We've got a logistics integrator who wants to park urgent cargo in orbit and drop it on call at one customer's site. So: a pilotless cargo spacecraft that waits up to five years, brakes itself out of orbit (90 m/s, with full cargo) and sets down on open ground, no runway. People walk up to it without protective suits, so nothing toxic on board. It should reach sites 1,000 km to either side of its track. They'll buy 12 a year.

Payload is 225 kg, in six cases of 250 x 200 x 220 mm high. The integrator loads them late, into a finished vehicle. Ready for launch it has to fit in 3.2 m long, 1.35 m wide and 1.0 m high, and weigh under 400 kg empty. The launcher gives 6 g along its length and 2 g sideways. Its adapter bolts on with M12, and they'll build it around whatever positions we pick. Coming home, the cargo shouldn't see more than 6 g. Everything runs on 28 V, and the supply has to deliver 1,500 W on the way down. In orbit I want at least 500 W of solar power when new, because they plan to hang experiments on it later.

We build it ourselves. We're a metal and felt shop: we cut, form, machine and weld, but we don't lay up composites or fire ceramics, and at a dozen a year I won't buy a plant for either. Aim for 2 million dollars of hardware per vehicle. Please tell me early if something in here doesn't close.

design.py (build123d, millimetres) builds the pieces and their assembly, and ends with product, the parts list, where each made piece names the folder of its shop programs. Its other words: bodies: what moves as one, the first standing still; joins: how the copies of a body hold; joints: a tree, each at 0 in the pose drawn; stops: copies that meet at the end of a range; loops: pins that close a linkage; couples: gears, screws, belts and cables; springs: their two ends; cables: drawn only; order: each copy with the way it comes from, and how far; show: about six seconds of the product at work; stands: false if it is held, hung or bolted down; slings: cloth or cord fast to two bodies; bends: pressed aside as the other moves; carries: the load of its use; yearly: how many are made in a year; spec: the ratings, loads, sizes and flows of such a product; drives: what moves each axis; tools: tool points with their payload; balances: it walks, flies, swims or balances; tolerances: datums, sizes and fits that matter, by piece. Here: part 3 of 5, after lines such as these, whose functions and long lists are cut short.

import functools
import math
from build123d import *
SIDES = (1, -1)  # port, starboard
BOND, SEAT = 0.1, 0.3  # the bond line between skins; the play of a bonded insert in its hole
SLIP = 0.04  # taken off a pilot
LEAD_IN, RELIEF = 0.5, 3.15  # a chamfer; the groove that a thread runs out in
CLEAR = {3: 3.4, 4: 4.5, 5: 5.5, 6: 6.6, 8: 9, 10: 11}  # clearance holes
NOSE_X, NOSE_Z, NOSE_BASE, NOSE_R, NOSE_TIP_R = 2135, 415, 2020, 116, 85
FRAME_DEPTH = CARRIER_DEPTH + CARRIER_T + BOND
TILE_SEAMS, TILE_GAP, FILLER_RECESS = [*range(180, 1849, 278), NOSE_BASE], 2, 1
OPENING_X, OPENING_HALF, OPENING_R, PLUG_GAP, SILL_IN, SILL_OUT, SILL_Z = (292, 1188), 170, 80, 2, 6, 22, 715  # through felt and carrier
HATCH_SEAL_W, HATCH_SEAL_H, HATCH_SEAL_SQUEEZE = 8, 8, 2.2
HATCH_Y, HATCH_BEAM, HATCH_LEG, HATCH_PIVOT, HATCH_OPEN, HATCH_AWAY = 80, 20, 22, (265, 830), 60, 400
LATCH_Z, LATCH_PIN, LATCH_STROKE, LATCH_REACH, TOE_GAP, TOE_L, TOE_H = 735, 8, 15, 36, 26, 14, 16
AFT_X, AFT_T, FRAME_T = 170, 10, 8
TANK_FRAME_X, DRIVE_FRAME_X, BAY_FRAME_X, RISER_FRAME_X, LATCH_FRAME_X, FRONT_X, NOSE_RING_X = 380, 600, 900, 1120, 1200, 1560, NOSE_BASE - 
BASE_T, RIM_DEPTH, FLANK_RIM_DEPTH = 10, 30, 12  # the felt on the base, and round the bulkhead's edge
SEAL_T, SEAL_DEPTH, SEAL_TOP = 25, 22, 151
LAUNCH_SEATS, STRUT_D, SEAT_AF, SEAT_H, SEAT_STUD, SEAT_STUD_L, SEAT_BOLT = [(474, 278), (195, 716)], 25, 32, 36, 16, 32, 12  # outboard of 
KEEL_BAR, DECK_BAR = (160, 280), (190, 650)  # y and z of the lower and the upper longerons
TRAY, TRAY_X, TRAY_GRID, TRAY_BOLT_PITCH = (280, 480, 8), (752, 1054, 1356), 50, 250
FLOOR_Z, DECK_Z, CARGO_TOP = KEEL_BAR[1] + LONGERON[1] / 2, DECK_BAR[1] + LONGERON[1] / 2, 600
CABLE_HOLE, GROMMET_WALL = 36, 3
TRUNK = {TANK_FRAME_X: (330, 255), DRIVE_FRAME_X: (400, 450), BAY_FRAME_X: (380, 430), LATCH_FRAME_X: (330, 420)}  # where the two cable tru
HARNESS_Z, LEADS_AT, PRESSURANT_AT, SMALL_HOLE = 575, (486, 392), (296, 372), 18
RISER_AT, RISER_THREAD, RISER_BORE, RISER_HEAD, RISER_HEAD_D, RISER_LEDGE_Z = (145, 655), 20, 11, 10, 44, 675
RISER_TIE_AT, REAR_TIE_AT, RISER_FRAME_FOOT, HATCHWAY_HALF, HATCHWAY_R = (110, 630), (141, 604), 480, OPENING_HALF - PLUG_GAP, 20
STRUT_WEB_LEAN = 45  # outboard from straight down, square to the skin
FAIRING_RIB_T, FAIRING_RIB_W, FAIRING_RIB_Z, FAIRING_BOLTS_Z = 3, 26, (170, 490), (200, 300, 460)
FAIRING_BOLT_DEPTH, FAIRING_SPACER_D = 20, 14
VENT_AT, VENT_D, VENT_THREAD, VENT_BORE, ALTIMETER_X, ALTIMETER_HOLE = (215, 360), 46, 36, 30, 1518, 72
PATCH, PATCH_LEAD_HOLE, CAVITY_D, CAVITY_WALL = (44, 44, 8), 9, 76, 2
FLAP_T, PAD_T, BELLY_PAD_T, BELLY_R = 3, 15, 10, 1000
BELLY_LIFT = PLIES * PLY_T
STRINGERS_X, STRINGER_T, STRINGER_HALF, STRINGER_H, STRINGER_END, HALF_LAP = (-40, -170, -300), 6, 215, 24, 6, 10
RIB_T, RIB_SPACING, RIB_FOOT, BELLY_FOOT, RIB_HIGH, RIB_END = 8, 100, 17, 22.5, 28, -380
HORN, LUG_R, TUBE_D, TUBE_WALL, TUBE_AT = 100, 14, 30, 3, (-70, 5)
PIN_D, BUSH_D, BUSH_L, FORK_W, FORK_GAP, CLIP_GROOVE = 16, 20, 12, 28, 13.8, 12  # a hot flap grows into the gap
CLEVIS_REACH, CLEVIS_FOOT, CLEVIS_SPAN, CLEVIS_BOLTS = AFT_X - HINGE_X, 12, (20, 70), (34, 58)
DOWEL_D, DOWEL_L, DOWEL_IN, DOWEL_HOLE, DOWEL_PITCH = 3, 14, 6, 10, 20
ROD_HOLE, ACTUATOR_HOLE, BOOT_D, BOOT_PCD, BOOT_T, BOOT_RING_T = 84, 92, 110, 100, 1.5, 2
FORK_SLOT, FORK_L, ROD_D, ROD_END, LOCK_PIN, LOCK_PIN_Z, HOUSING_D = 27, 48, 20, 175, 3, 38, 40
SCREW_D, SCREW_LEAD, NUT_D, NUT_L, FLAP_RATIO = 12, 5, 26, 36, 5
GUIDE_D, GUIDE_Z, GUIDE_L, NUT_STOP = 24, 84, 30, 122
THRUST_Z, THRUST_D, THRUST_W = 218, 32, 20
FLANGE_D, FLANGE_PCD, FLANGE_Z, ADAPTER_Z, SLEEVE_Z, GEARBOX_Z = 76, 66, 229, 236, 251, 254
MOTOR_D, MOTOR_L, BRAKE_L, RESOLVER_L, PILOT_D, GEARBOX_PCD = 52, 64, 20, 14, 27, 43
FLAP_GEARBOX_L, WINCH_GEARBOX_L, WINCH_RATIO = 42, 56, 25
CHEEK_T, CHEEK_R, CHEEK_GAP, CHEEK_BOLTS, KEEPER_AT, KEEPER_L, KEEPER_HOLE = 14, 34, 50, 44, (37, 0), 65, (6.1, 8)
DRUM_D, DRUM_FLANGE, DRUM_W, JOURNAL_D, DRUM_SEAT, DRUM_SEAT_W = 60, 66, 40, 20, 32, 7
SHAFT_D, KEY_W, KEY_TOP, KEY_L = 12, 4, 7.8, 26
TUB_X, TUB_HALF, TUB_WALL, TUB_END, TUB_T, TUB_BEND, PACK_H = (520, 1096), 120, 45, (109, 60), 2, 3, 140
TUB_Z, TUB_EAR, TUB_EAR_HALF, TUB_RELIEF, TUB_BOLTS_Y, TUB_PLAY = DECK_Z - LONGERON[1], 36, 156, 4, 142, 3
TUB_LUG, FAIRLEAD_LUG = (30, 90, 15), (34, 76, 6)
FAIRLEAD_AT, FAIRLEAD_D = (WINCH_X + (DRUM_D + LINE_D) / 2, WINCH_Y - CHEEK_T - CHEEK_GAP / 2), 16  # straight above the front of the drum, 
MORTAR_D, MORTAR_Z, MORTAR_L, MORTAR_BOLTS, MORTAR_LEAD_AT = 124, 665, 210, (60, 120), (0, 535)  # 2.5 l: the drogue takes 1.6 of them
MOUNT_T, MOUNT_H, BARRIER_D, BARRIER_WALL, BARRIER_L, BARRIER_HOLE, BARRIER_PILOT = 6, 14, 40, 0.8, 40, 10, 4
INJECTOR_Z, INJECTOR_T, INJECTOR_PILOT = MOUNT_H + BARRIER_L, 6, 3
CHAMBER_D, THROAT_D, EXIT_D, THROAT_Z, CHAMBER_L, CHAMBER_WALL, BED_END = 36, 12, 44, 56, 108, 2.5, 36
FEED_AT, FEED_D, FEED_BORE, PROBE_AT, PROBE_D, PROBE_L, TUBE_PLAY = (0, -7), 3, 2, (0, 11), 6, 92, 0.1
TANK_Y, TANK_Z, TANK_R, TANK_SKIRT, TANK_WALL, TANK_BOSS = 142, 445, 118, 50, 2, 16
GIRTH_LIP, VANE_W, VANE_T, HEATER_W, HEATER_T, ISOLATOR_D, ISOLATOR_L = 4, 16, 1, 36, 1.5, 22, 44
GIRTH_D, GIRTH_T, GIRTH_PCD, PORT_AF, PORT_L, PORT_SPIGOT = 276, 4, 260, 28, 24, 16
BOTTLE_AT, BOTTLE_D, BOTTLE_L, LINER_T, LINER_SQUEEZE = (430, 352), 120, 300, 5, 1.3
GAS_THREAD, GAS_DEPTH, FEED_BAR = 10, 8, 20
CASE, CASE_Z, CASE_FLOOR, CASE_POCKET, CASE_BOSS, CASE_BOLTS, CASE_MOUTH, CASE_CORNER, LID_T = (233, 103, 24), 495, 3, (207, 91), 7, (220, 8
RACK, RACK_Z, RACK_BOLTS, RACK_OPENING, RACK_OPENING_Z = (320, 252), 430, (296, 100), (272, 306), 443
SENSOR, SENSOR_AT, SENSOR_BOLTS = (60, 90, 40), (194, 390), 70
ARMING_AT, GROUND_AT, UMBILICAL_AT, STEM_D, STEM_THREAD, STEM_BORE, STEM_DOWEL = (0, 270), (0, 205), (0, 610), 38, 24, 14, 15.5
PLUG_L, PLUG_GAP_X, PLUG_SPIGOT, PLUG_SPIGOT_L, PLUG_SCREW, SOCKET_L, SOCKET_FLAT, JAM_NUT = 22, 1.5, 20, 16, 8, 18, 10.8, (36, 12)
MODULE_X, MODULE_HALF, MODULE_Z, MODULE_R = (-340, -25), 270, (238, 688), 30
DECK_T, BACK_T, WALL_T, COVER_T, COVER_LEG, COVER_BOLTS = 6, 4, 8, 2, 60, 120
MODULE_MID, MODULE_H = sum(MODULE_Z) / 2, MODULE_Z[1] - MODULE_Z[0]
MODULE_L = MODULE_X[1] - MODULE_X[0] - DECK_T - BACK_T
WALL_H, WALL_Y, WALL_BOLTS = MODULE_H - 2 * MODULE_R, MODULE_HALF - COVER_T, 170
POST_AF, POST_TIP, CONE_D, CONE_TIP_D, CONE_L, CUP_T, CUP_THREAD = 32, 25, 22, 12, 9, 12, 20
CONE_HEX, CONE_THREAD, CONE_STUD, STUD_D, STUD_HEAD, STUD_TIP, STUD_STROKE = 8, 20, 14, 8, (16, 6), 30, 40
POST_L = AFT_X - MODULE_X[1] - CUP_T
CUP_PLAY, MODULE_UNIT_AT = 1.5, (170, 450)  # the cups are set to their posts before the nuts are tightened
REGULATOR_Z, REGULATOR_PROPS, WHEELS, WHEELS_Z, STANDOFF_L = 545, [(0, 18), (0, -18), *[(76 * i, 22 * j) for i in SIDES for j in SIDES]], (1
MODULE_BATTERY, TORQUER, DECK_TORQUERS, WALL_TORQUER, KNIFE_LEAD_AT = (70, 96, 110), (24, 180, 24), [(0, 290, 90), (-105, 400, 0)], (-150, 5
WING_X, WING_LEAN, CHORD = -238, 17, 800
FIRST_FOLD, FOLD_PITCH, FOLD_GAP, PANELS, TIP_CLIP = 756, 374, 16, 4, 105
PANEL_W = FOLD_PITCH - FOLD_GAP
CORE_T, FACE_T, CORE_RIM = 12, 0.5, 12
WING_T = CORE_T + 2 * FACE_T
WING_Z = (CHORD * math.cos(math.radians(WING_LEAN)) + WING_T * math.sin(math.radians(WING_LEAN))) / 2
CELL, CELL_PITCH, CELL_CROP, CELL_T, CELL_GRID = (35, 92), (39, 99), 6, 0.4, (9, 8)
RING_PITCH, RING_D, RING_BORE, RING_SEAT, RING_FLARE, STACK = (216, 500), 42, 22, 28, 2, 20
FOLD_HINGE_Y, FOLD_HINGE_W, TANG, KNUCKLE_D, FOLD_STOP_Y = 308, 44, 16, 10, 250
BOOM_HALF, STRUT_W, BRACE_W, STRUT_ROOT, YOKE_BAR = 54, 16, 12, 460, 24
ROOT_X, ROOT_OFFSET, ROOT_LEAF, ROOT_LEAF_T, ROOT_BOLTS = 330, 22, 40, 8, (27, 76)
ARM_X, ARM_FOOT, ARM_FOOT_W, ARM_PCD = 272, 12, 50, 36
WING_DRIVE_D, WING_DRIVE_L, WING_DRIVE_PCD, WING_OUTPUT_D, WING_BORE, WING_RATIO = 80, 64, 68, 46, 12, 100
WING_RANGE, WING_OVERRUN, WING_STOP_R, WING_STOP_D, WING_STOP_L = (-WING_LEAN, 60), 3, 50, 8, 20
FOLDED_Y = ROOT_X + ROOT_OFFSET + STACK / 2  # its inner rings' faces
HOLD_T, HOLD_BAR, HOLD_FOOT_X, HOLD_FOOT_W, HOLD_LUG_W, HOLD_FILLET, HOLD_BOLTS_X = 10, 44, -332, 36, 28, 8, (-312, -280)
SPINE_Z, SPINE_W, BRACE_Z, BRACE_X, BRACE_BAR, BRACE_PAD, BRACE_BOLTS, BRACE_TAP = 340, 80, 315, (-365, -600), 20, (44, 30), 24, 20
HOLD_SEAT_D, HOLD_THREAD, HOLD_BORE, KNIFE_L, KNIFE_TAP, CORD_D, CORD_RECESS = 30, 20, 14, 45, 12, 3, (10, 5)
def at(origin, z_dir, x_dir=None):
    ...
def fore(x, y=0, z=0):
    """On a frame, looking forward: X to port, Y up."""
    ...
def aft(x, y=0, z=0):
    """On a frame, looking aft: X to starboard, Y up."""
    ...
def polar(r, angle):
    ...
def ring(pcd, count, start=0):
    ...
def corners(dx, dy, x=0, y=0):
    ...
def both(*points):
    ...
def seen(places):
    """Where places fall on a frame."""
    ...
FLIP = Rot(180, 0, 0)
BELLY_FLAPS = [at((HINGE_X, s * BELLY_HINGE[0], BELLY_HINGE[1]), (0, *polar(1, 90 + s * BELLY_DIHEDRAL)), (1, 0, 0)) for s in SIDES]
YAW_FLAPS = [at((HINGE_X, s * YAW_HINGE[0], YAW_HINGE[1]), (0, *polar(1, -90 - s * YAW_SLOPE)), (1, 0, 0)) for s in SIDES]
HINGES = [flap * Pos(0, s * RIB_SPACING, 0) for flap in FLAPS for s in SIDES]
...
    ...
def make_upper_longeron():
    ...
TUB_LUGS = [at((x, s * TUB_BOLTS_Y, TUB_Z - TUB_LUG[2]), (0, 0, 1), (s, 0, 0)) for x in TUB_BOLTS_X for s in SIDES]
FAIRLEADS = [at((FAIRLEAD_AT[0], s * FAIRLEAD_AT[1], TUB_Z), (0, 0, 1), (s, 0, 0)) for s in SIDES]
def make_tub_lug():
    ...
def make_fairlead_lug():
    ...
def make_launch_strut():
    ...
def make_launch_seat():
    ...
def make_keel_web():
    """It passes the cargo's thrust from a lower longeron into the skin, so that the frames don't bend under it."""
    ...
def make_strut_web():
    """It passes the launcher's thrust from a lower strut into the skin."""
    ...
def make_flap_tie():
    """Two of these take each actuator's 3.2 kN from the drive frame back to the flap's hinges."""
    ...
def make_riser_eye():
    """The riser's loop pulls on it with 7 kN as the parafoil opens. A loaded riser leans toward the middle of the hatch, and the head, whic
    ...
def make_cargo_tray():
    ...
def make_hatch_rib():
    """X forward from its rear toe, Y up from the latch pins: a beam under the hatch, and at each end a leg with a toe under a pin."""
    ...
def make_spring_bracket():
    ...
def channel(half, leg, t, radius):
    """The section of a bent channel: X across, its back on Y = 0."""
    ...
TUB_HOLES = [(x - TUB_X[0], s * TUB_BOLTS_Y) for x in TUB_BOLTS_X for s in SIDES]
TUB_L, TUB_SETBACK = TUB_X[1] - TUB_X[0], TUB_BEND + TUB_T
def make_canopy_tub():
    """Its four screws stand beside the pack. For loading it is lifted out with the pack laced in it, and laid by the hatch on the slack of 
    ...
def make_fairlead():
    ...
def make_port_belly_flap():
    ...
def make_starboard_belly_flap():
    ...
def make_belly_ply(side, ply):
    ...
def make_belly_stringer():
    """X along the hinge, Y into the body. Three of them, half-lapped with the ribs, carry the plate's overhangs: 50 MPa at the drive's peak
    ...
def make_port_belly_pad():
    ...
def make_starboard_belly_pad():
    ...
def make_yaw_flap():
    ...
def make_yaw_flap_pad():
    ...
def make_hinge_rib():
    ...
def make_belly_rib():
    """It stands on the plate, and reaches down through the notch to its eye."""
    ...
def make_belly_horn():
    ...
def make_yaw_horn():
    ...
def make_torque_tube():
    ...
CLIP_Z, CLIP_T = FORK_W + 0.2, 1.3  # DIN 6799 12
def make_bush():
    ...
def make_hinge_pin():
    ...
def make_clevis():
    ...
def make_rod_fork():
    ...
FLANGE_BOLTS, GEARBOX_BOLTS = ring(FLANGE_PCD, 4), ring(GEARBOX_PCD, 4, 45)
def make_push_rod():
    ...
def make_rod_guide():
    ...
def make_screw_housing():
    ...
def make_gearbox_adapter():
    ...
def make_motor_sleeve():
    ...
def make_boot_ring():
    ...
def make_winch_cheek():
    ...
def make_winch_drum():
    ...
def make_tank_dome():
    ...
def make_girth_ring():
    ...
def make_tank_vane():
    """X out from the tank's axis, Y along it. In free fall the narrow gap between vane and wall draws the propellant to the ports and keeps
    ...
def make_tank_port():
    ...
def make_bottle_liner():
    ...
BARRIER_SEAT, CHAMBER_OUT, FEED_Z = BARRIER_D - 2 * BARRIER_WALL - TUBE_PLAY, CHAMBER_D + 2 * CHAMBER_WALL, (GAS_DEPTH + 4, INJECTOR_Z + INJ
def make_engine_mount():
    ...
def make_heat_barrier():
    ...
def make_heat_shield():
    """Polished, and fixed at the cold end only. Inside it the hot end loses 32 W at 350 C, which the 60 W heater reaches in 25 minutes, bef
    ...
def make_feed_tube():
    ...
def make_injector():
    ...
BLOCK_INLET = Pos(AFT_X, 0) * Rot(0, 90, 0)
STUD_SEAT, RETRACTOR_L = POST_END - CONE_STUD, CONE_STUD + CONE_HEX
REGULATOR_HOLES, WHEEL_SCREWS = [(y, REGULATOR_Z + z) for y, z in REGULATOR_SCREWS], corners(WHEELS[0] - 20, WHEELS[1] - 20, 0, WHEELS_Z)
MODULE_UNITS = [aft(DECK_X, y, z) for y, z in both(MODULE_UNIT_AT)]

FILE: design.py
TORQUERS = [*[aft(DECK_X, y, z) * Rot(0, 0, turn) for y, z, turn in DECK_TORQUERS], *[at((WALL_TORQUER[0], s * (WALL_Y - WALL_T), WALL_TORQUER[1]), (0, -s, 0), (0, 0, 1)) for s in SIDES]]


def keyed_round(d, flat):
    with BuildSketch() as outline:
        Circle(d / 2)
        with Locations((0, flat)):
            Rectangle(d, d, align=(Align.CENTER, Align.MIN), mode=Mode.SUBTRACT)
    return outline.sketch


def module_end():
    with BuildSketch() as outline:
        with Locations((0, MODULE_MID)):
            RectangleRounded(2 * MODULE_HALF, MODULE_H, MODULE_R)
        add(discs(CLEAR[4], WALL_SCREWS), mode=Mode.SUBTRACT)
    return outline.sketch


def make_module_deck():
    with BuildPart() as deck:
        with BuildSketch():
            add(module_end())
            add(discs(CUP_THREAD + CUP_PLAY, POSTS) + discs(3, REGULATOR_HOLES), mode=Mode.SUBTRACT)
            add(Pos(*UMBILICAL_AT) * keyed_round(STEM_THREAD + SEAT, SOCKET_FLAT + SEAT / 2), mode=Mode.SUBTRACT)
            add(discs(CLEAR[4], WHEEL_SCREWS + seen(unit_bolts(MODULE_UNITS + TORQUERS[:2]))), mode=Mode.SUBTRACT)
        extrude(amount=DECK_T)
    return deck.part


def make_module_back():
    with BuildPart() as back:
        with BuildSketch():
            add(module_end())
            add(discs(80, [(0, WHEELS_Z)]) + discs(PATCH_LEAD_HOLE, seen(MODULE_UNITS[1:])) + discs(SMALL_HOLE, both(KNIFE_LEAD_AT)), mode=Mode.SUBTRACT)  # for the star tracker, the antenna's socket and the knives' leads
        extrude(amount=BACK_T)
    return back.part


def on_wall(x, z):
    return x - DECK_X + MODULE_L / 2, MODULE_MID - z


WALL_DRIVE = on_wall(WING_X, WING_Z)
WALL_EDGE_HOLES = [Pos(s * MODULE_L / 2, k * WALL_BOLTS, WALL_T / 2) * Rot(0, s * 90, 0) for s in SIDES for k in (-1, 0, 1)]
WALL_TAP = 14

# The flank of a wing arm's foot meets a pin just past each end of the range, so that an overrun can't wind up the array's leads
STOP_ASIDE = math.degrees(math.acos((ARM_FOOT_W + WING_STOP_D) / 2 / WING_STOP_R)) - WING_OVERRUN
WING_STOPS = [on_wall(WING_X + x, WING_Z + z) for x, z in (polar(WING_STOP_R, WING_LEAN + end + s * STOP_ASIDE) for end, s in zip(WING_RANGE, SIDES))]


def make_module_wall():
    with BuildPart() as wall:
        with BuildSketch():
            Rectangle(MODULE_L, WALL_H)
            add(discs(4, COVER_SCREWS) + discs(6, HOLD_SCREWS) + discs(WING_OUTPUT_D + 6, [WALL_DRIVE]) + discs(WING_STOP_D, WING_STOPS), mode=Mode.SUBTRACT)
            add(discs(CLEAR[5], [(WALL_DRIVE[0] + x, WALL_DRIVE[1] + y) for x, y in ring(WING_DRIVE_PCD, 4, 45)]), mode=Mode.SUBTRACT)
            add(discs(CLEAR[4], [on_wall(WALL_TORQUER[0] + s * SENSOR_BOLTS / 2, WALL_TORQUER[1]) for s in SIDES]), mode=Mode.SUBTRACT)
        extrude(amount=WALL_T)
        with Locations(*WALL_EDGE_HOLES):
            Cylinder(2, WALL_TAP, align=TOP, mode=Mode.SUBTRACT)
    return wall.part


def make_module_cover():
    with BuildPart() as cover:
        extrude(Plane.YZ * channel(MODULE_HALF, COVER_LEG, COVER_T, MODULE_R - COVER_T), MODULE_L / 2, both=True)
        for d, x, z in COVER_HOLES:
            with Locations(Pos(x, 0, z) * Rot(90, 0, 0)):
                Cylinder(d / 2, 2 * MODULE_HALF + 2, mode=Mode.SUBTRACT)
    return cover.part

# Hold-downs. At launch the rings of a wing's four panels lie on each other, and on four coned seats. Through each column runs a cord, from its anchor in the tip panel's ring
# to a tensioner behind the seat, which pulls 1.5 kN until its thermal knife parts the cord. So the drive and the hinges carry none of the stack. The parted cords are not drawn


def make_hold_down_frame():
    """X forward, Y up: a foot on the module's wall, a spine aft from it, and a bar to each seat."""
    (front, high), (_, low), (rear, _), _ = HOLD_POINTS
    rows = [MODULE_MID + s * COVER_ROW for s in SIDES]
    bars = [((HOLD_FOOT_X, rows[0]), (HOLD_FOOT_X, rows[1]), HOLD_FOOT_W), *[((HOLD_FOOT_X, z), (HOLD_BOLTS_X[1], z), HOLD_LUG_W) for z in rows], ((rear, low), (rear, high), HOLD_BAR),
            ((HOLD_FOOT_X, rows[0]), (front, high), HOLD_BAR), ((front, SPINE_Z), (front, low), HOLD_BAR)]
    with BuildPart() as frame:
        with BuildSketch():
            for start, end, width in bars:
                SlotCenterPoint((Vector(start) + Vector(end)) / 2, end, width)
            with Locations((rear, SPINE_Z)):
                Rectangle(HOLD_FOOT_X - rear, SPINE_W, align=(Align.MIN, Align.CENTER))
            offset(amount=HOLD_FILLET)
            offset(amount=-HOLD_FILLET)
            add(discs(HOLD_THREAD + SEAT, HOLD_POINTS) + discs(CLEAR[5], [(x, BRACE_Z) for x in BRACE_SCREWS_X]), mode=Mode.SUBTRACT)
            add(discs(CLEAR[6], [(x, z) for x in HOLD_BOLTS_X for z in rows]), mode=Mode.SUBTRACT)
        extrude(amount=HOLD_T / 2, both=True)
    return frame.part


BRACE_HOLES = [at((x, s * MODULE_HALF, 0), (0, s, 0)) for s in SIDES for x in BRACE_SCREWS_X]


def make_hold_down_brace():
    """A cross between the two frames, under the star tracker's view: it takes the stacks' sideways load to the module."""
    pads = [(x, s * (MODULE_HALF - BRACE_PAD[1] / 2)) for x in BRACE_X for s in SIDES]
    with BuildPart() as brace:
        with BuildSketch():
            with Locations(*pads):
                RectangleRounded(*BRACE_PAD, 3)
            for end in pads[:2]:
                SlotCenterPoint((sum(BRACE_X) / 2, 0), end, BRACE_BAR)
        extrude(amount=HOLD_T / 2, both=True)
        with Locations(*BRACE_HOLES):
            Cylinder(2.5, BRACE_TAP, align=TOP, mode=Mode.SUBTRACT)
    return brace.part


HOLD_SEAT_L, HOLD_STUD = FOLDED_Y - MODULE_HALF - HOLD_T + RING_FLARE, HOLD_T + KNIFE_TAP - 2
HOLD_SEAT = [(HOLD_BORE, -HOLD_STUD), (HOLD_THREAD, -HOLD_STUD, 1), (HOLD_THREAD, -HOLD_T), (HOLD_THREAD - 2.4, -HOLD_T), (HOLD_THREAD - 2.4, RELIEF - HOLD_T), (HOLD_THREAD, RELIEF - HOLD_T), (HOLD_THREAD, 0),
             (HOLD_SEAT_D, 0), (HOLD_SEAT_D, HOLD_SEAT_L - (HOLD_SEAT_D - RING_BORE) / 2), (RING_BORE, HOLD_SEAT_L), (HOLD_BORE, HOLD_SEAT_L)]
ANCHOR = [(CORD_D + 1, 0), (RING_BORE - 2 * BOND, 0, LEAD_IN), (RING_BORE - 2 * BOND, STACK / 2 - RING_FLARE - BOND), (RING_BORE + 2 * RING_FLARE, STACK / 2), (CORD_RECESS[0], STACK / 2),
          (CORD_RECESS[0], STACK / 2 - CORD_RECESS[1]), (CORD_D + 1, STACK / 2 - CORD_RECESS[1])]


def make_hold_down_seat():
    """Its cone enters the flare of the first panel's ring, and takes the stack's shear."""
    with BuildPart() as seat:
        revolve(half_section(HOLD_SEAT), Axis.Z)
    return seat.part


def make_cord_anchor():
    """It lies in the flare of a tip panel's ring, and the cord's end fitting in its recess."""
    with BuildPart() as anchor:
        revolve(half_section(ANCHOR), Axis.Z)
    return anchor.part


# Wings

ARM_BOLTS = ring(ARM_PCD, 4, 45)
ARM_L, ARM_WINDOW_Z = ROOT_X - ARM_X - 1, 24


def make_wing_arm():
    """Z along the span from the drive's output flange, Y along the chord."""
    with BuildPart() as arm:
        Box(ARM_FOOT_W, 2 * BOOM_HALF, ARM_FOOT, align=BOTTOM)
        Box(WING_T, 2 * BOOM_HALF, ARM_L, align=BOTTOM)
        with Locations(*ARM_BOLTS):
            Hole(CLEAR[5] / 2)
        Cylinder(5, ARM_WINDOW_Z, align=BOTTOM, mode=Mode.SUBTRACT)  # the way for the array's leads
        with Locations(Pos(0, 0, ARM_WINDOW_Z) * Rot(0, 90, 0)):
            Cylinder(9, WING_T, mode=Mode.SUBTRACT)
        with Locations(*[Pos(0, s * ROOT_BOLTS[1] / 2, ROOT_X - ARM_X - ROOT_BOLTS[0]) * Rot(0, 90, 0) for s in SIDES]):
            Cylinder(CLEAR[6] / 2, WING_T, mode=Mode.SUBTRACT)
    return arm.part


def yoke_layer(thick, notched):
    edge, tip = FIRST_FOLD - FOLD_GAP / 2, CHORD / 2 - STRUT_W / 2
    corner, root = Vector(edge - STRUT_W / 2, tip), Vector(STRUT_ROOT, BOOM_HALF - STRUT_W / 2)
    knee, heel = corner + (root - corner) * 0.47, Vector(edge - YOKE_BAR / 2, BOOM_HALF)
    with BuildPart() as layer:
        with BuildSketch():
            SlotCenterPoint((corner + root) / 2, corner, STRUT_W)
            SlotCenterPoint((knee + heel) / 2, knee, BRACE_W)
            Polygon((edge, 0), (edge, tip), (edge - YOKE_BAR, tip - YOKE_BAR), (edge - YOKE_BAR, BOOM_HALF), (ROOT_X + 1, BOOM_HALF), (ROOT_X + 1, 0), align=None)
            mirror(about=Plane.XZ)
            add(discs(CLEAR[6], [(ROOT_X + ROOT_BOLTS[0], s * ROOT_BOLTS[1] / 2) for s in SIDES]), mode=Mode.SUBTRACT)
            if notched:
                with Locations(*[(edge, s * FOLD_HINGE_Y) for s in SIDES]):
                    Rectangle(2 * TANG + SEAT, FOLD_HINGE_W + SEAT, mode=Mode.SUBTRACT)
                with Locations(*[(edge, s * FOLD_STOP_Y) for s in SIDES]):  # over-travel stops
                    Rectangle(2 * FOLD_GAP, CORE_RIM)
                with Locations(((edge + STRUT_ROOT) / 2 - YOKE_BAR, 0)):
                    RectangleRounded(edge - STRUT_ROOT, 2 * BOOM_HALF - 2 * STRUT_W, 12, mode=Mode.SUBTRACT)
        extrude(amount=thick)
    return layer.part


CORE_VENT = 4  # a hole from each closed bay to the edge lets its air out on the way up
YOKE_VENTS = [Pos(FIRST_FOLD - FOLD_GAP / 2, 0, CORE_T / 2) * Rot(0, 90, 0)]
PANEL_VENTS = [Pos(-PANEL_W / 2, s * y, CORE_T / 2) * Rot(0, -90, 0) for s in SIDES for y in (RING_PITCH[1] / 4, CHORD / 2 - 3 * CORE_RIM)]


def make_yoke_core():
    with BuildPart() as core:
        add(yoke_layer(CORE_T, True))
        with Locations(*YOKE_VENTS):
            Cylinder(CORE_VENT / 2, YOKE_BAR + 1, align=TOP, mode=Mode.SUBTRACT)
    return core.part


def make_yoke_face():
    return yoke_layer(FACE_T, False)


def panel_outline(tip, inset=0):
    x, y = PANEL_W / 2 - inset, CHORD / 2 - inset
    with BuildSketch() as outline:
        Rectangle(2 * x, 2 * y)
        if tip:
            chamfer(outline.vertices().group_by(Axis.X)[-1], TIP_CLIP - inset / 2)
    return outline.sketch


def panel_face(tip):
    with BuildPart() as sheet:
        with BuildSketch():
            add(panel_outline(tip))
            add(discs(RING_SEAT + SEAT, corners(*RING_PITCH)), mode=Mode.SUBTRACT)
        extrude(amount=FACE_T)
    return sheet.part


def panel_core(tip):
    hinges = [(x, y) for x, y in corners(PANEL_W, 2 * FOLD_HINGE_Y) if x < 0 or not tip]
    with BuildPart() as core:
        with BuildSketch():
            add(panel_outline(tip))
            add(panel_outline(tip, CORE_RIM), mode=Mode.SUBTRACT)
            with GridLocations(0, RING_PITCH[1] / 2, 1, 3):
                Rectangle(PANEL_W, CORE_RIM)
            add(discs(RING_SEAT + 2 * CORE_RIM, corners(*RING_PITCH)))
            with Locations(*[(x - math.copysign(YOKE_BAR / 2 + 2, x), y) for x, y in hinges]):
                Rectangle(YOKE_BAR + 4, FOLD_HINGE_W + 2 * CORE_RIM)
            with Locations(*hinges):
                Rectangle(2 * TANG + SEAT, FOLD_HINGE_W + SEAT, mode=Mode.SUBTRACT)
            add(discs(RING_SEAT + SEAT, corners(*RING_PITCH)), mode=Mode.SUBTRACT)
        extrude(amount=CORE_T)
        with Locations(*PANEL_VENTS):
            Cylinder(CORE_VENT / 2, CORE_RIM + 1, align=TOP, mode=Mode.SUBTRACT)
    return core.part


def make_panel_face():
    return panel_face(False)


def make_tip_panel_face():
    return panel_face(True)


def make_panel_core():
    return panel_core(False)


def make_tip_panel_core():
    return panel_core(True)


RING = [(RING_BORE, -STACK / 2, LEAD_IN), (RING_SEAT, -STACK / 2, LEAD_IN), (RING_SEAT, WING_T / 2), (RING_D, WING_T / 2), (RING_D, STACK / 2, LEAD_IN), (RING_BORE, STACK / 2, RING_FLARE)]


def make_hold_down_ring():
    with BuildPart() as insert:
        revolve(half_section(RING), Axis.Z)
    return insert.part


# Bought parts, by their outsides


def round_part(*profile):
    with BuildPart() as part:
        revolve(half_section(profile), Axis.Z)
    return part.part


def sleeve(bore, outside, z0, z1):
    return round_part((bore, z0), (outside, z0), (outside, z1), (bore, z1))


@functools.cache
def cap_screw(d, length):
    head = {3: 5.5, 4: 7, 5: 8.5, 6: 10, 8: 13}[d]
    return round_part((0, -length), (d, -length), (d, 0), (head, 0), (head, d), (0, d))


@functools.cache
def button_screw(d, length):
    head = {4: 7.6, 5: 9.5, 6: 10.5}[d]
    return round_part((0, -length), (d, -length), (d, 0), (head, 0), (head * 0.8, 0.35 * d), (head * 0.4, 0.55 * d), (0, 0.55 * d))


@functools.cache
def sunk_screw(d, length):
    return round_part((0, -length), (d, -length), (d, -0.62 * d), (2.24 * d, 0), (0, 0))


def hexagon(bore, across, z0, z1):
    with BuildPart() as nut:
        with BuildSketch(Plane.XY.offset(z0)):
            RegularPolygon(across / 2, 6, major_radius=False)
            Circle(bore / 2, mode=Mode.SUBTRACT)
        extrude(amount=z1 - z0)
    return nut.part


def make_e_clip():
    with BuildPart() as clip:
        add(sleeve(CLIP_GROOVE, 23, 0, CLIP_T))
        Box(20, 10.3, CLIP_T, align=(Align.MIN, Align.CENTER, Align.MIN), mode=Mode.SUBTRACT)
    return clip.part


def tapped(part, d, depth, points):
    with BuildPart() as unit:
        add(part)
        extrude(discs(d, points), depth, mode=Mode.SUBTRACT)
    return unit.part


def grommet(hole, bore, plate):
    lip = hole * 7 / 6
    return round_part((bore, -2), (lip, -2, 1), (lip, 0), (hole, 0), (hole, plate), (lip, plate), (lip, plate + 2, 1), (bore, plate + 2))


def make_edge_strip():
    with BuildPart() as strip:
        Box(RACK_OPENING[0] - 12, 12, FRAME_T + 3)
        with Locations((0, -2)):
            Box(RACK_OPENING[0], 12, FRAME_T, mode=Mode.SUBTRACT)
    return strip.part


def make_hatch_seal():
    """It stands under the hatch and wipes the edge of the sill, which squeezes it by 28%."""
    grow = HATCH_SEAL_SQUEEZE - SILL_IN
    return crown_layer(opening_outline(grow) - opening_outline(grow - HATCH_SEAL_W), FRAME_DEPTH - BOND, HATCH_SEAL_H)


def make_boot():
    mouth, cuff, skin = ROD_HOLE - 4, GUIDE_Z - CLEVIS_REACH + 2, 2 * BOOT_T
    fold = [(mouth, 16), (mouth - 16, 14), (HOUSING_D + 14, cuff - 12), (HOUSING_D + skin, cuff), (HOUSING_D + skin, cuff + 12)]
    boot = round_part((mouth - skin, -BOOT_T), (BOOT_D, -BOOT_T), (BOOT_D, 0), (mouth, 0), *fold, *[(d - skin, z - BOOT_T * (z < cuff)) for d, z in fold[::-1]])
    return tapped(boot, CLEAR[4], -BOOT_T, BOOT_BOLTS)


def make_roller_nut():
    return round_part((SCREW_D + 0.1, ROD_END - 10), (16, ROD_END - 10), (16, ROD_END), (NUT_D, ROD_END), (NUT_D, ROD_END + NUT_L), (SCREW_D + 0.1, ROD_END + NUT_L))


def make_roller_screw():
    with BuildPart() as screw:
        add(round_part((0, 100), (SCREW_D, 100), (SCREW_D, THRUST_Z - 4), (17, THRUST_Z - 4), (17, THRUST_Z), (SCREW_D, THRUST_Z), (SCREW_D, SLEEVE_Z - 5), (8, SLEEVE_Z - 5), (8, GEARBOX_Z + 10), (0, GEARBOX_Z + 10)))
        with Locations((3, 0, SLEEVE_Z - 3)):  # the flat that the gearbox drives
            Box(5, 10, 20, align=(Align.MIN, Align.CENTER, Align.MIN), mode=Mode.SUBTRACT)
    return screw.part


def gearbox_case(length):
    case = round_part((20, -3), (PILOT_D - SLIP, -3), (PILOT_D - SLIP, 0), (MOTOR_D, 0), (MOTOR_D, length), (38, length), (38, 22), (20, 22))
    return tapped(case, 4, 10, GEARBOX_BOLTS)


def gearbox_output(length, keyed):
    with BuildPart() as shaft:
        add(round_part((0, -4), (19.9, -4), (19.9, 22.1), (37, 22.1), (37, length - 0.1), (8.4, length - 0.1), (8.4, length - 14), (0, length - 14)))
        if keyed:
            Cylinder((SHAFT_D - 0.02) / 2, KEY_L + 5, align=TOP)
            with Locations((0, 0, -9)):
                Box(KEY_TOP - 0.3, KEY_W - 0.02, KEY_L - 6, align=(Align.MIN, Align.CENTER, Align.MAX))
        else:
            with BuildSketch(Plane.XY.offset(-4)):
                Circle(4.02)
                with Locations((3.02, 0)):
                    Rectangle(5, 10, align=(Align.MIN, Align.CENTER), mode=Mode.SUBTRACT)
            extrude(amount=15, mode=Mode.SUBTRACT)
    return shaft.part


def make_motor_stator():
    return round_part((8.1, 0), (MOTOR_D, 0), (MOTOR_D, MOTOR_L), (8.1, MOTOR_L), (8.1, MOTOR_L - 8), (29, MOTOR_L - 8), (29, 8), (8.1, 8))


def make_motor_rotor():
    end = MOTOR_L + BRAKE_L + RESOLVER_L - 2
    return round_part((0, -13), (8, -13), (8, 8.1), (28, 8.1), (28, MOTOR_L - 8.1), (8, MOTOR_L - 8.1), (8, end), (0, end))


def make_motor_brake():
    return sleeve(8.2, MOTOR_D - 2, MOTOR_L, MOTOR_L + BRAKE_L)


def make_motor_resolver():
    return sleeve(8.4, 38, MOTOR_L + BRAKE_L, MOTOR_L + BRAKE_L + RESOLVER_L)


WING_OUTPUT_L = ARM_X - WALL_Y + WALL_T


def make_wing_drive_case():
    case = round_part((WING_OUTPUT_D + 0.1, -3), (WING_OUTPUT_D + 5.8, -3), (WING_OUTPUT_D + 5.8, 0), (WING_DRIVE_D, 0), (WING_DRIVE_D, 14), (66, 14), (66, 32), (56, 32), (56, 10), (WING_OUTPUT_D + 0.1, 10))
    return tapped(case, 5, 10, ring(WING_DRIVE_PCD, 4, 45))


def make_wing_drive_output():
    with BuildPart() as output:
        add(round_part((WING_BORE, -WING_OUTPUT_L), (WING_OUTPUT_D, -WING_OUTPUT_L), (WING_OUTPUT_D, 10.1), (55, 10.1), (55, 30), (41, 30), (41, 18), (WING_BORE, 18)))
        with Locations(*[(x, y, -WING_OUTPUT_L) for x, y in ARM_BOLTS]):
            Cylinder(2.5, 12, align=BOTTOM, mode=Mode.SUBTRACT)
    return output.part


def make_wing_drive_rotor():
    return round_part((WING_BORE, 19), (40, 19), (40, 31.9), (20, 31.9), (20, 36.1), (36, 36.1), (36, 53.9), (20, 53.9), (20, WING_DRIVE_L - 1), (WING_BORE, WING_DRIVE_L - 1))


def make_wing_drive_stator():
    return round_part((20.1, 32), (66, 32), (66, 56), (20.1, 56), (20.1, 54), (37, 54), (37, 36), (20.1, 36))


def hinge_half(side, axis, knuckle, width, leaf):
    """One half of a hinge along Y: the fixed one (side -1) has the outer knuckles and the pin, the moving one (side 1) the middle knuckle."""
    spans = [(-width / 4, width / 2)] if side > 0 else [(-width / 2, width / 4 - 0.1), (width / 4 + 0.1, width / 4 - 0.1)]
    with BuildPart() as half:
        with BuildSketch(Plane.XZ):
            Polygon(*[(side * x, z) for x, z in leaf[::side]], align=None)
        extrude(amount=width / 2, both=True)
        with Locations(Pos(0, 0, axis) * Rot(90, 0, 0)):
            Cylinder(knuckle / 2 + 0.2, width, mode=Mode.SUBTRACT)
        for start, length in spans:
            with BuildSketch(Plane.XZ.offset(start)), Locations((0, axis)):
                Circle(knuckle / 2)
                with Locations((side * knuckle / 4, -math.copysign(knuckle / 2, axis))):
                    Rectangle(knuckle / 2, knuckle / 2)
            extrude(amount=length)
        with Locations(Pos(0, 0, axis) * Rot(90, 0, 0)):
            Cylinder(knuckle / 5 + 0.02 * side, width, mode=Mode.SUBTRACT if side > 0 else Mode.ADD)
    return half.part


def fold_hinge(side):
    reach, top, heel = FOLD_GAP / 2 + TANG, CORE_T / 2, FOLD_GAP / 2 - 0.4
    leaf = [(0, -top), (reach, -top), (reach, top), (heel, top), (heel, STACK / 2), (heel - 2, STACK / 2), (heel - 2, top), (0, top)]
    return hinge_half(side, STACK / 2, KNUCKLE_D, FOLD_HINGE_W, leaf)


ROOT_LEAF_BOLTS = {side: [(side * ROOT_BOLTS[0], s * ROOT_BOLTS[1] / 2) for s in SIDES] for side in SIDES}


def root_hinge(side):
    """The leaves butt when the wing is out, and their bevels meet when it is folded."""
    leaf = [(0, -WING_T / 2), (0, -ROOT_OFFSET), (14, -ROOT_OFFSET - 14), (18, -ROOT_OFFSET - 10), (18, -WING_T / 2 - ROOT_LEAF_T), (ROOT_LEAF, -WING_T / 2 - ROOT_LEAF_T), (ROOT_LEAF, -WING_T / 2)]
    return tapped(hinge_half(side, -ROOT_OFFSET, 20, 2 * BOOM_HALF, leaf), 6, -ROOT_OFFSET, ROOT_LEAF_BOLTS[side])


def cell_array(tip):
    """Strings of cells, joined by their ribbons."""
    (w, h), (columns, rows), (dx, dy) = CELL, CELL_GRID, CELL_PITCH
    cell = Face(Wire.make_polygon([(-w / 2, -h / 2), (w / 2 - CELL_CROP, -h / 2), (w / 2, CELL_CROP - h / 2), (w / 2, h / 2 - CELL_CROP), (w / 2 - CELL_CROP, h / 2), (-w / 2, h / 2)]))
    cells, ribbons = [], [Pos(-(columns // 2) * dx, 0) * Face.make_rect(1, (rows - 1) * dy)]
    for row in range(rows):
        y, places = (row - (rows - 1) / 2) * dy, [k - columns // 2 for k in range(columns)]
        if row in (1, rows - 2):  # room for the rings
            places = [-4, -1.5, -0.5, 0.5, 1.5, 4]
        if tip and row in (0, rows - 1):
            places = places[:6]
        cells += [Pos(k * dx, y) * cell for k in places]
        ribbons.append(Pos((places[0] + places[-1]) / 2 * dx, y - math.copysign(34, y)) * Face.make_rect((places[-1] - places[0]) * dx, 1))
    with BuildPart() as array:
        with BuildSketch():
            add(cells + ribbons)
        extrude(amount=CELL_T)
    return array.part


def boxed_unit(size, d=4, bolts=((0, SENSOR_BOLTS / 2), (0, -SENSOR_BOLTS / 2)), boss=(16, 10)):
    """A cased unit with tapped holes in its base and its socket, or a baffle, on top."""
    with BuildPart() as unit:
        Box(*size, align=BOTTOM)
        fillet(unit.edges().filter_by(Axis.Z), 5)
        Cylinder(boss[0] / 2, size[2] + boss[1], align=BOTTOM)
        extrude(discs(d, bolts), 3 * d, mode=Mode.SUBTRACT)
    return unit.part


def make_parafoil_pack():
    with BuildPart() as pack:
        Box(TUB_L - 2 * TUB_SETBACK, 2 * (TUB_HALF - TUB_SETBACK), PACK_H, align=BOTTOM)
        fillet(pack.edges().group_by(Axis.Z)[-1] + pack.edges().filter_by(Axis.Z), 20)
    return pack.part


def make_drogue_mortar():
    with BuildPart() as mortar:
        Box(MORTAR_BOLTS[0] + 16, MORTAR_BOLTS[1] + 16, 20, align=BOTTOM)
        with Locations(Pos(0, 0, MORTAR_D / 2 + 2) * Rot(90, 0, 0)):
            Cylinder(MORTAR_D / 2, MORTAR_L)
        extrude(discs(6, corners(*MORTAR_BOLTS)), 10, mode=Mode.SUBTRACT)
    return mortar.part


def make_gas_bottle():
    with BuildPart() as bottle:
        with Locations((0, 0, 8)):
            Cylinder(BOTTLE_D / 2, BOTTLE_L, align=BOTTOM)
        fillet(bottle.edges().filter_by(GeomType.CIRCLE), BOTTLE_D / 2 - 14)
        add(round_part((0, -FRAME_T - 11), (16, -FRAME_T - 11), (16, 0), (26, 0), (26, BOTTLE_L + 16), (40, BOTTLE_L + 16), (40, BOTTLE_L + 50), (0, BOTTLE_L + 50)))
    return bottle.part


def fitting(d, length, bore=4, mouth=None, thread=GAS_THREAD, stud=GAS_DEPTH):
    """A valve, union or socket on a threaded stud, with a mouth (diameter, depth) at its far end."""
    far = [(mouth[0], length), (mouth[0], length - mouth[1]), (bore, length - mouth[1])] if mouth else [(bore, length)]
    return round_part((bore, -stud), (thread, -stud), (thread, 0), (d, 0), (d, length, 1), *far)


def make_catalyst_bed():
    bed = round_part((0, 2), (CHAMBER_D - 6, 2), (CHAMBER_D - 6, 0), (CHAMBER_D - 0.2, 0), (CHAMBER_D - 0.2, BED_END - INJECTOR_PILOT), (0, BED_END - INJECTOR_PILOT))
    return tapped(bed, PROBE_D + SLIP, PROBE_L - FEED_Z[1] + 2, [PROBE_AT])


def make_bed_heater():
    return round_part((0, -PROBE_L), (PROBE_D, -PROBE_L, 1), (PROBE_D, 0), (10, 0), (10, 30, 1), (0, 30))


def make_pin_puller():
    return fitting(28, 60, LATCH_PIN + 0.05, thread=16, stud=FRAME_T)


def make_latch_pin():
    return round_part((0, -FRAME_T - LATCH_REACH), (LATCH_PIN, -FRAME_T - LATCH_REACH, 1), (LATCH_PIN, 30), (0, 30))


RELEASE_Z = CUP_T + DECK_T


def make_release_nut():
    return round_part((CUP_THREAD, 0), (38, 0, 1), (38, 50, 2), (11, 50), (11, 32), (STUD_D + 0.1, 32), (STUD_D + 0.1, 12), (CUP_THREAD, 12))


def make_release_bolt():
    """A hollow key with a draw screw reaches it through the nut, draws it out against its spring, screws it into the nut's segments and preloads it."""
    tip = POST_L + RELEASE_Z + STUD_TIP
    with BuildPart() as stud:
        add(round_part((0, STUD_SEAT - STUD_HEAD[1]), (STUD_HEAD[0], STUD_SEAT - STUD_HEAD[1], LEAD_IN), (STUD_HEAD[0], STUD_SEAT), (STUD_D, STUD_SEAT), (STUD_D, tip, LEAD_IN), (3, tip), (3, tip - 12), (0, tip - 12)))
        with BuildSketch(Plane.XY.offset(tip)):
            RegularPolygon(2.5, 6, major_radius=False)
        extrude(amount=-5, mode=Mode.SUBTRACT)
    return stud.part


def make_umbilical_plug():
    with BuildPart() as plug:
        add(round_part((12, -PLUG_SPIGOT_L), (PLUG_SPIGOT - 0.1, -PLUG_SPIGOT_L), (PLUG_SPIGOT - 0.1, 0), (30, 0), (30, PLUG_L), (22, PLUG_L), (22, PLUG_L + 14, 1), (0, PLUG_L + 14), (0, 0), (12, 0)))
        with Locations((0, PLUG_SPIGOT / 2 - 1, -PLUG_SCREW)):
            Box(PLUG_SPIGOT, 2, 6, align=(Align.CENTER, Align.MIN, Align.CENTER), mode=Mode.SUBTRACT)
    return plug.part


SOCKET_STUD = DECK_T + JAM_NUT[1] + 2


def make_umbilical_socket():
    with BuildPart() as socket:
        add(round_part((0, 0), (34, 0), (34, SOCKET_L, 1), (22.2, SOCKET_L), (22.2, SOCKET_L - 15), (0, SOCKET_L - 15)))
        extrude(keyed_round(STEM_THREAD, SOCKET_FLAT), -SOCKET_STUD)
    return socket.part


UPRIGHT = Rot(90, 0, 0)  # a flat piece, stood across a hinge
FLAP_GEARBOXES = [a * Pos(0, 0, GEARBOX_Z) for a in ACTUATORS]
FLAP_MOTORS = [g * Pos(0, 0, FLAP_GEARBOX_L) for g in FLAP_GEARBOXES]
WINCH_MOTORS = [w * Pos(0, 0, WINCH_GEARBOX_L) for w in WINCHES]
DRUMS = [w * FLIP * Pos(0, 0, CHEEK_T - DRUM_SEAT_W) for w in WINCHES]
DRUM_BEARINGS = [c * Pos(0, 0, CHEEK_T - DRUM_SEAT_W) for c in CHEEKS]
PATCHES = [*FLANK_PATCHES, fore(MODULE_X[0] - PATCH[2], *seen(MODULE_UNITS)[1])]  # each radiates against its Z
MORTAR, POST_FEET = fore(TANK_FRAME_X + FRAME_T, 0, MORTAR_Z), [aft(AFT_X, y, z) for y, z in POSTS]
BOTTLES = [aft(DRIVE_FRAME_X, y, z) for y, z in both(BOTTLE_AT)]
REGULATOR = aft(DECK_X - STANDOFF_L, 0, REGULATOR_Z)
BOARDS = [case * Pos(0, 0, CASE_BOSS) for case in CASES[:3]]
SEAMS = [fore(x - TILE_GAP / 2) for x in TILE_SEAMS[1:-1]]
STRUT_WEBS = [Pos(0, y, z) * Rot(s * STRUT_WEB_LEAN, 0, 0) for s, (y, z) in zip(SIDES, both(LAUNCH_SEATS[0]))]
TUB = Pos(TUB_X[0], 0, TUB_Z)
ROOTS = [wing * Pos(ROOT_X, 0, 0) for wing in WINGS]
ARMS = [wing * Pos(ARM_X, 0, 0) * Rot(0, 90, 0) for wing in WINGS]
FOLD_HINGES = [fold * Pos(0, s * FOLD_HINGE_Y, 0) for fold in FOLDS for s in SIDES]
FACES = [Pos(0, 0, -WING_T / 2), Pos(0, 0, CORE_T / 2)]
CORE = Pos(0, 0, -CORE_T / 2)


def placed(piece, places, inside=(Location(),)):
    return [place * inner * piece for place in places for inner in inside]


def spots(points, z=0, turn=Location()):
    return [Pos(x, y, z) * turn for x, y in points]


if __name__ == "__main__":
    clevis, bush, pin, sensor = make_clevis(), make_bush(), make_hinge_pin(), boxed_unit(SENSOR)
    stator, rotor, brake, resolver = make_motor_stator(), make_motor_rotor(), make_motor_brake(), make_motor_resolver()
    assembly = Compound(children=[
        make_upper_shell(),  # Upper shell-1
        make_hatch(),  # Hatch-1
        make_hatch_seal(),  # Hatch seal-1
        make_hatch_sill(),  # Hatch sill-1
        make_hatch_liner(),  # Hatch liner-1
        make_hatch_blanket(),  # Hatch blanket-1
        make_port_blanket(),  # Port blanket-1
        make_starboard_blanket(),  # Starboard blanket-1
        make_rear_blanket(),  # Rear blanket-1
        make_front_blanket(),  # Front blanket-1
        make_lip_lining(),  # Lip lining-1
        make_upper_carrier(),  # Upper carrier-1
        make_port_splice(),  # Port splice-1
        make_starboard_splice(),  # Starboard splice-1
        make_carrier(),  # Shield carrier-1
        make_shield_segment(1),  # Shield segment A-1
        make_shield_segment(2),  # Shield segment B-1
        make_shield_segment(3),  # Shield segment C-1
        make_shield_segment(4),  # Shield segment D-1
        make_shield_segment(5),  # Shield segment E-1
        make_shield_segment(6),  # Shield segment F-1
        make_shield_segment(7),  # Shield segment G-1
        SEAMS[0] * make_seam_filler(1),  # Seam filler A-1
        SEAMS[1] * make_seam_filler(2),  # Seam filler B-1
        SEAMS[2] * make_seam_filler(3),  # Seam filler C-1
        SEAMS[3] * make_seam_filler(4),  # Seam filler D-1
        SEAMS[4] * make_seam_filler(5),  # Seam filler E-1
        SEAMS[5] * make_seam_filler(6),  # Seam filler F-1
        fore(NOSE_BASE, 0, NOSE_Z) * make_nose_cap(),  # Nose cap-1
        *placed(cap_screw(6, 25), [aft(NOSE_RING_X, 0, NOSE_Z)], spots(NOSE_BOLTS)),  # Nose screw
        make_port_fairing(),  # Port fairing-1
        make_starboard_fairing(),  # Starboard fairing-1
        *placed(make_fairing_rib(), [fore(FAIRING_RIB_X), aft(FAIRING_RIB_X + FAIRING_RIB_T)]),  # Fairing rib
        *placed(sleeve(CLEAR[6], FAIRING_SPACER_D, 0, BASE_T), [aft(AFT_X, y, z) for y, z in both(*FAIRING_BOLTS)]),  # Fairing spacer
        *placed(button_screw(6, 22), [aft(FAIRING_RIB_X, y, z) for y, z in both(*FAIRING_BOLTS)]),  # Fairing screw
        fore(AFT_X - SEAL_T) * make_hinge_seal(),  # Hinge seal-1
        fore(AFT_X) * make_rim_felt(),  # Rim felt-1
        fore(AFT_X - BASE_T) * make_base_blanket(),  # Base blanket-1
        *placed(make_window_plate(), WINDOWS),  # Window plate
        *placed(make_window_pane(), WINDOWS),  # Antenna window
        *placed(boxed_unit(PATCH, bolts=(), boss=(8, 10)), PATCHES),  # Patch antenna
        *placed(make_antenna_cup(), FLANK_PATCHES),  # Antenna cup
        fore(AFT_X) * make_aft_bulkhead(),  # Aft bulkhead-1
        fore(TANK_FRAME_X) * make_tank_frame(),  # Tank frame-1
        fore(DRIVE_FRAME_X) * make_drive_frame(),  # Drive frame-1
        fore(BAY_FRAME_X) * make_bay_frame(),  # Bay frame-1
        fore(RISER_FRAME_X) * make_riser_frame(),  # Riser frame-1

        *placed(make_riser_tie(), [Pos(RISER_FRAME_X, y, z) for y, z in both(RISER_TIE_AT)]),  # Riser tie
        *placed(make_rear_riser_tie(), [Pos(TANK_FRAME_X, y, z) for y, z in both(REAR_TIE_AT)]),  # Rear riser tie
        fore(LATCH_FRAME_X) * make_latch_frame(),  # Latch frame-1
        fore(FRONT_X) * make_front_bulkhead(),  # Front bulkhead-1
        fore(NOSE_RING_X) * make_nose_ring(),  # Nose ring-1
        *placed(make_lower_longeron(), [Pos(BAR_START, y, z) for y, z in both(KEEL_BAR)]),  # Lower longeron
        *placed(make_upper_longeron(), [Pos(BAR_START, y, z) for y, z in both(DECK_BAR)]),  # Upper longeron
        *placed(make_tub_lug(), TUB_LUGS),  # Tub lug
        *placed(make_fairlead_lug(), FAIRLEADS, [Pos(0, 0, -FAIRLEAD_LUG[2])]),  # Fairlead lug
        *placed(make_launch_strut(), [fore(BAR_START, y, z) for y, z in both(*LAUNCH_SEATS)]),  # Launch strut
        *placed(make_launch_seat(), [aft(AFT_X, y, z) for y, z in both(*LAUNCH_SEATS)]),  # Launch seat
        *placed(make_keel_web(), [Pos(0, y, z) for y, z in both(KEEL_BAR)], [UPRIGHT]),  # Keel web
        *placed(make_strut_web(), STRUT_WEBS, [UPRIGHT]),  # Strut web
        *placed(make_flap_tie(), [fore(BAR_START, y, z) for y, z in TIES]),  # Flap tie
        *placed(cap_screw(8, 25), [fore(DRIVE_FRAME_X + FRAME_T, y, z) for y, z in TIES] + [aft(AFT_X, y, z) for y, z in TIES]),  # Tie screw
        *placed(make_riser_eye(), RISER_EYES),  # Riser eye
        *placed(hexagon(RISER_THREAD, 30, 0, RISER_HEAD), RISER_EYES, [Pos(0, 0, -FRAME_T) * FLIP]),  # Riser nut
        *placed(grommet(CABLE_HOLE, CABLE_HOLE - 2 * GROMMET_WALL, FRAME_T), [fore(x, y, z) for x, hole in TRUNK.items() for y, z in both(hole)]),  # Trunk grommet
        *placed(grommet(SMALL_HOLE, 6.4, FRAME_T), [fore(TANK_FRAME_X, y, z) for y, z in [*both(PRESSURANT_AT), MORTAR_LEAD_AT]]),  # Line grommet
        *placed(grommet(SMALL_HOLE, 10, AFT_T), [fore(AFT_X, y, z) for y, z in both(LEADS_AT)]),  # Lead grommet
        *placed(fitting(VENT_D, 12, VENT_BORE, thread=VENT_THREAD, stud=AFT_T + 2), [aft(AFT_X, y, z) for y, z in both(VENT_AT)]),  # Vent
        *placed(make_cargo_tray(), [Pos(x, 0, FLOOR_Z) for x in TRAY_X]),  # Cargo tray
        *placed(sunk_screw(6, 20), [Pos(x, 0, FLOOR_Z) for x in TRAY_X], spots(corners(TRAY_BOLT_PITCH, 2 * KEEL_BAR[0]), TRAY[2])),  # Tray screw
        *placed(clevis, CLEVISES, [UPRIGHT]),  # Clevis
        *placed(cap_screw(8, 20), clevis_bolts(HINGES, AFT_T) + clevis_bolts(ANCHORS, FRAME_T)),  # Clevis screw
        *placed(round_part((0, 0), (DOWEL_D, 0, 0.3), (DOWEL_D, DOWEL_L, 0.3), (0, DOWEL_L)), DOWELS, [Pos(0, 0, -DOWEL_IN)]),  # Dowel
        *placed(pin, PINS),  # Hinge pin
        *placed(make_e_clip(), PINS, [Pos(0, 0, CLIP_Z)]),  # Pin clip
        *placed(bush, CLEVISES + HORNS, [UPRIGHT]),  # Bush
        BELLY_FLAPS[0] * make_port_belly_flap(),  # Port belly flap-1
        BELLY_FLAPS[1] * make_starboard_belly_flap(),  # Starboard belly flap-1
        BELLY_FLAPS[0] * make_port_belly_pad(),  # Port belly pad-1
        BELLY_FLAPS[1] * make_starboard_belly_pad(),  # Starboard belly pad-1
        BELLY_FLAPS[0] * make_belly_ply(1, 0),  # Port outer ply-1
        BELLY_FLAPS[0] * make_belly_ply(1, 1),  # Port inner ply-1
        BELLY_FLAPS[1] * make_belly_ply(-1, 0),  # Starboard outer ply-1
        BELLY_FLAPS[1] * make_belly_ply(-1, 1),  # Starboard inner ply-1
        *placed(make_belly_stringer(), BELLY_FLAPS, [Pos(x, 0, 0) * Rot(0, 0, 90) * UPRIGHT for x in STRINGERS_X]),  # Belly stringer
        *placed(make_belly_rib(), HINGES[:4], [UPRIGHT]),  # Belly rib
        *placed(make_yaw_flap(), YAW_FLAPS, [Pos(0, 0, -RIB_FOOT - FLAP_T)]),  # Yaw flap
        *placed(make_yaw_flap_pad(), YAW_FLAPS, [Pos(0, 0, -RIB_FOOT - FLAP_T - PAD_T)]),  # Yaw flap pad
        *placed(make_hinge_rib(), HINGES[4:], [UPRIGHT]),  # Hinge rib
        *placed(make_belly_horn(), BELLY_FLAPS, [UPRIGHT]),  # Belly horn
        *placed(make_yaw_horn(), YAW_FLAPS, [UPRIGHT]),  # Yaw horn
        *placed(make_torque_tube(), [flap * Pos(0, 0, BELLY_LIFT) for flap in BELLY_FLAPS] + YAW_FLAPS, [UPRIGHT * Pos(*TUBE_AT)]),  # Torque tube
        *placed(make_rod_fork(), HORNS, [UPRIGHT]),  # Rod fork
        *placed(make_push_rod(), ACTUATORS),  # Push rod
        *placed(sleeve(LOCK_PIN - 1.2, LOCK_PIN, -FORK_W / 2, FORK_W / 2), ACTUATORS, [Pos(0, 0, LOCK_PIN_Z) * UPRIGHT]),  # Fork pin
        *placed(make_boot(), BOOTS),  # Boot
        *placed(make_boot_ring(), BOOTS, [Pos(0, 0, -BOOT_T - BOOT_RING_T)]),  # Boot ring
        *placed(button_screw(4, 12), BOOTS, spots(BOOT_BOLTS, -BOOT_T - BOOT_RING_T, FLIP)),  # Boot screw
        *placed(make_rod_guide(), ACTUATORS),  # Rod guide
        *placed(make_screw_housing(), ACTUATORS),  # Screw housing
        *placed(make_gearbox_adapter(), ACTUATORS),  # Gearbox adapter
        *placed(make_motor_sleeve(), ACTUATORS),  # Motor sleeve
        *placed(make_roller_nut(), ACTUATORS),  # Roller nut
        *placed(make_roller_screw(), ACTUATORS),  # Roller screw
        *placed(sleeve(SCREW_D, 20, 0, THRUST_W), ACTUATORS, [Pos(0, 0, THRUST_Z)]),  # Thrust bearing inner ring
        *placed(sleeve(20.1, THRUST_D, 0, THRUST_W), ACTUATORS, [Pos(0, 0, THRUST_Z)]),  # Thrust bearing outer ring
        *placed(round_part((SCREW_D, 0), (18, 0), (18, 0.5), (22, 0.5), (22, 8), (SCREW_D, 8)), ACTUATORS, [Pos(0, 0, THRUST_Z + THRUST_W)]),  # Bearing lock nut
        *placed(sunk_screw(4, 25), ACTUATORS, spots(GEARBOX_BOLTS, ADAPTER_Z, FLIP)),  # Adapter screw
        *placed(cap_screw(5, 30), ACTUATORS, spots(FLANGE_BOLTS, FLANGE_Z, FLIP)),  # Flange screw
        *placed(gearbox_case(FLAP_GEARBOX_L), FLAP_GEARBOXES),  # Flap gearbox case
        *placed(gearbox_output(FLAP_GEARBOX_L, False), FLAP_GEARBOXES),  # Flap gearbox output
        *placed(stator, FLAP_MOTORS),  # Flap motor stator
        *placed(rotor, FLAP_MOTORS),  # Flap motor rotor
        *placed(brake, FLAP_MOTORS),  # Flap brake
        *placed(resolver, FLAP_MOTORS),  # Flap resolver
        *placed(make_winch_cheek(), CHEEKS),  # Winch cheek
        *placed(make_winch_drum(), DRUMS),  # Winch drum
        *placed(sleeve(JOURNAL_D, 23.8, 0, DRUM_SEAT_W), DRUM_BEARINGS),  # Drum bearing inner ring
        *placed(sleeve(23.9, DRUM_SEAT, 0, DRUM_SEAT_W), DRUM_BEARINGS),  # Drum bearing outer ring
        *placed(round_part((0, 0), (6, 0, 0.6), (6, KEEPER_L, 0.6), (0, KEEPER_L)), CHEEKS[::2], [Pos(*KEEPER_AT, CHEEK_T + (CHEEK_GAP - KEEPER_L) / 2)]),  # Line keeper
        *placed(sunk_screw(4, 20), CHEEKS[::2], spots(GEARBOX_BOLTS, CHEEK_T)),  # Winch gearbox screw
        *placed(cap_screw(5, 18), [aft(DRIVE_FRAME_X, y, z) for y, z in CHEEK_SCREWS]),  # Cheek screw
        *placed(gearbox_case(WINCH_GEARBOX_L), WINCHES),  # Winch gearbox case
        *placed(gearbox_output(WINCH_GEARBOX_L, True), WINCHES),  # Winch gearbox output
        *placed(stator, WINCH_MOTORS),  # Winch motor stator
        *placed(rotor, WINCH_MOTORS),  # Winch motor rotor
        *placed(brake, WINCH_MOTORS),  # Winch brake
        *placed(resolver, WINCH_MOTORS),  # Winch encoder
        TUB * make_canopy_tub(),  # Canopy tub-1
        *placed(button_screw(6, 12), [TUB], spots(TUB_HOLES, TUB_T)),  # Tub screw
        *placed(make_fairlead(), FAIRLEADS),  # Fairlead
        *placed(hexagon(FAIRLEAD_D, 24, 0, 8), FAIRLEADS, [Pos(0, 0, -FAIRLEAD_LUG[2]) * FLIP]),  # Fairlead nut
        TUB * Pos(TUB_L / 2, 0, TUB_T) * make_parafoil_pack(),  # Parafoil pack-1
        MORTAR * make_drogue_mortar(),  # Drogue mortar-1
        *placed(cap_screw(6, 16), [MORTAR], spots(corners(*MORTAR_BOLTS), -FRAME_T, FLIP)),  # Mortar screw
        *placed(make_hatch_rib(), [Pos(TOES[0], s * HATCH_Y, LATCH_Z) for s in SIDES], [UPRIGHT]),  # Hatch rib
        *placed(make_spring_bracket(), BRACKETS),  # Spring bracket
        *placed(cap_screw(5, 18), BRACKETS, [foot * Pos(0, 0, FRAME_T) for foot in BRACKET_FEET]),  # Bracket screw
        *placed(make_pin_puller(), LATCHES),  # Pin puller
        *placed(make_latch_pin(), LATCHES),  # Latch pin
        *placed(make_girth_ring(), TANKS),  # Girth ring
        *placed(make_tank_dome(), DOMES),  # Tank dome
        *placed(make_tank_port(), PORTS),  # Tank port
        *placed(cap_screw(5, 12), GIRTH_SCREWS),  # Girth screw
        *placed(make_tank_vane(), TANKS, [Rot(0, 0, 45 + 90 * k) * Pos(0, 0, GIRTH_T / 2) * UPRIGHT for k in range(4)]),  # Tank vane
        *placed(sleeve(2 * (TANK_R + TANK_WALL), 2 * (TANK_R + TANK_WALL + HEATER_T), TANK_SKIRT - HEATER_W, TANK_SKIRT), DOMES[::2]),  # Tank heater
        *placed(fitting(16, 18), [block * BLOCK_INLET for block in BLOCKS]),  # Line union
        *placed(fitting(ISOLATOR_D, ISOLATOR_L), PORT_MOUTHS[::2]),  # Isolation valve
        *placed(fitting(18, 30), PORT_MOUTHS[1::2]),  # Pressurant inlet
        *placed(fitting(18, 30, stud=AFT_T + 2), FILL_PORTS),  # Fill valve
        *placed(make_gas_bottle(), BOTTLES),  # Gas bottle
        *placed(make_bottle_liner(), [fore(TANK_FRAME_X, y, z) for y, z in both(BOTTLE_AT)]),  # Bottle liner
        *placed(hexagon(16, 24, 0, 8), [fore(DRIVE_FRAME_X + FRAME_T, y, z) for y, z in both(BOTTLE_AT)]),  # Bottle nut
        *placed(make_engine_mount(), ENGINES),  # Engine mount
        *placed(make_heat_barrier(), ENGINES, [Pos(0, 0, MOUNT_H)]),  # Heat barrier
        *placed(make_heat_shield(), ENGINES, [Pos(0, 0, MOUNT_T)]),  # Heat shield
        *placed(make_feed_tube(), ENGINES, [Pos(*FEED_AT, FEED_Z[0])]),  # Feed tube
        *placed(make_injector(), ENGINES, [Pos(0, 0, INJECTOR_Z)]),  # Injector
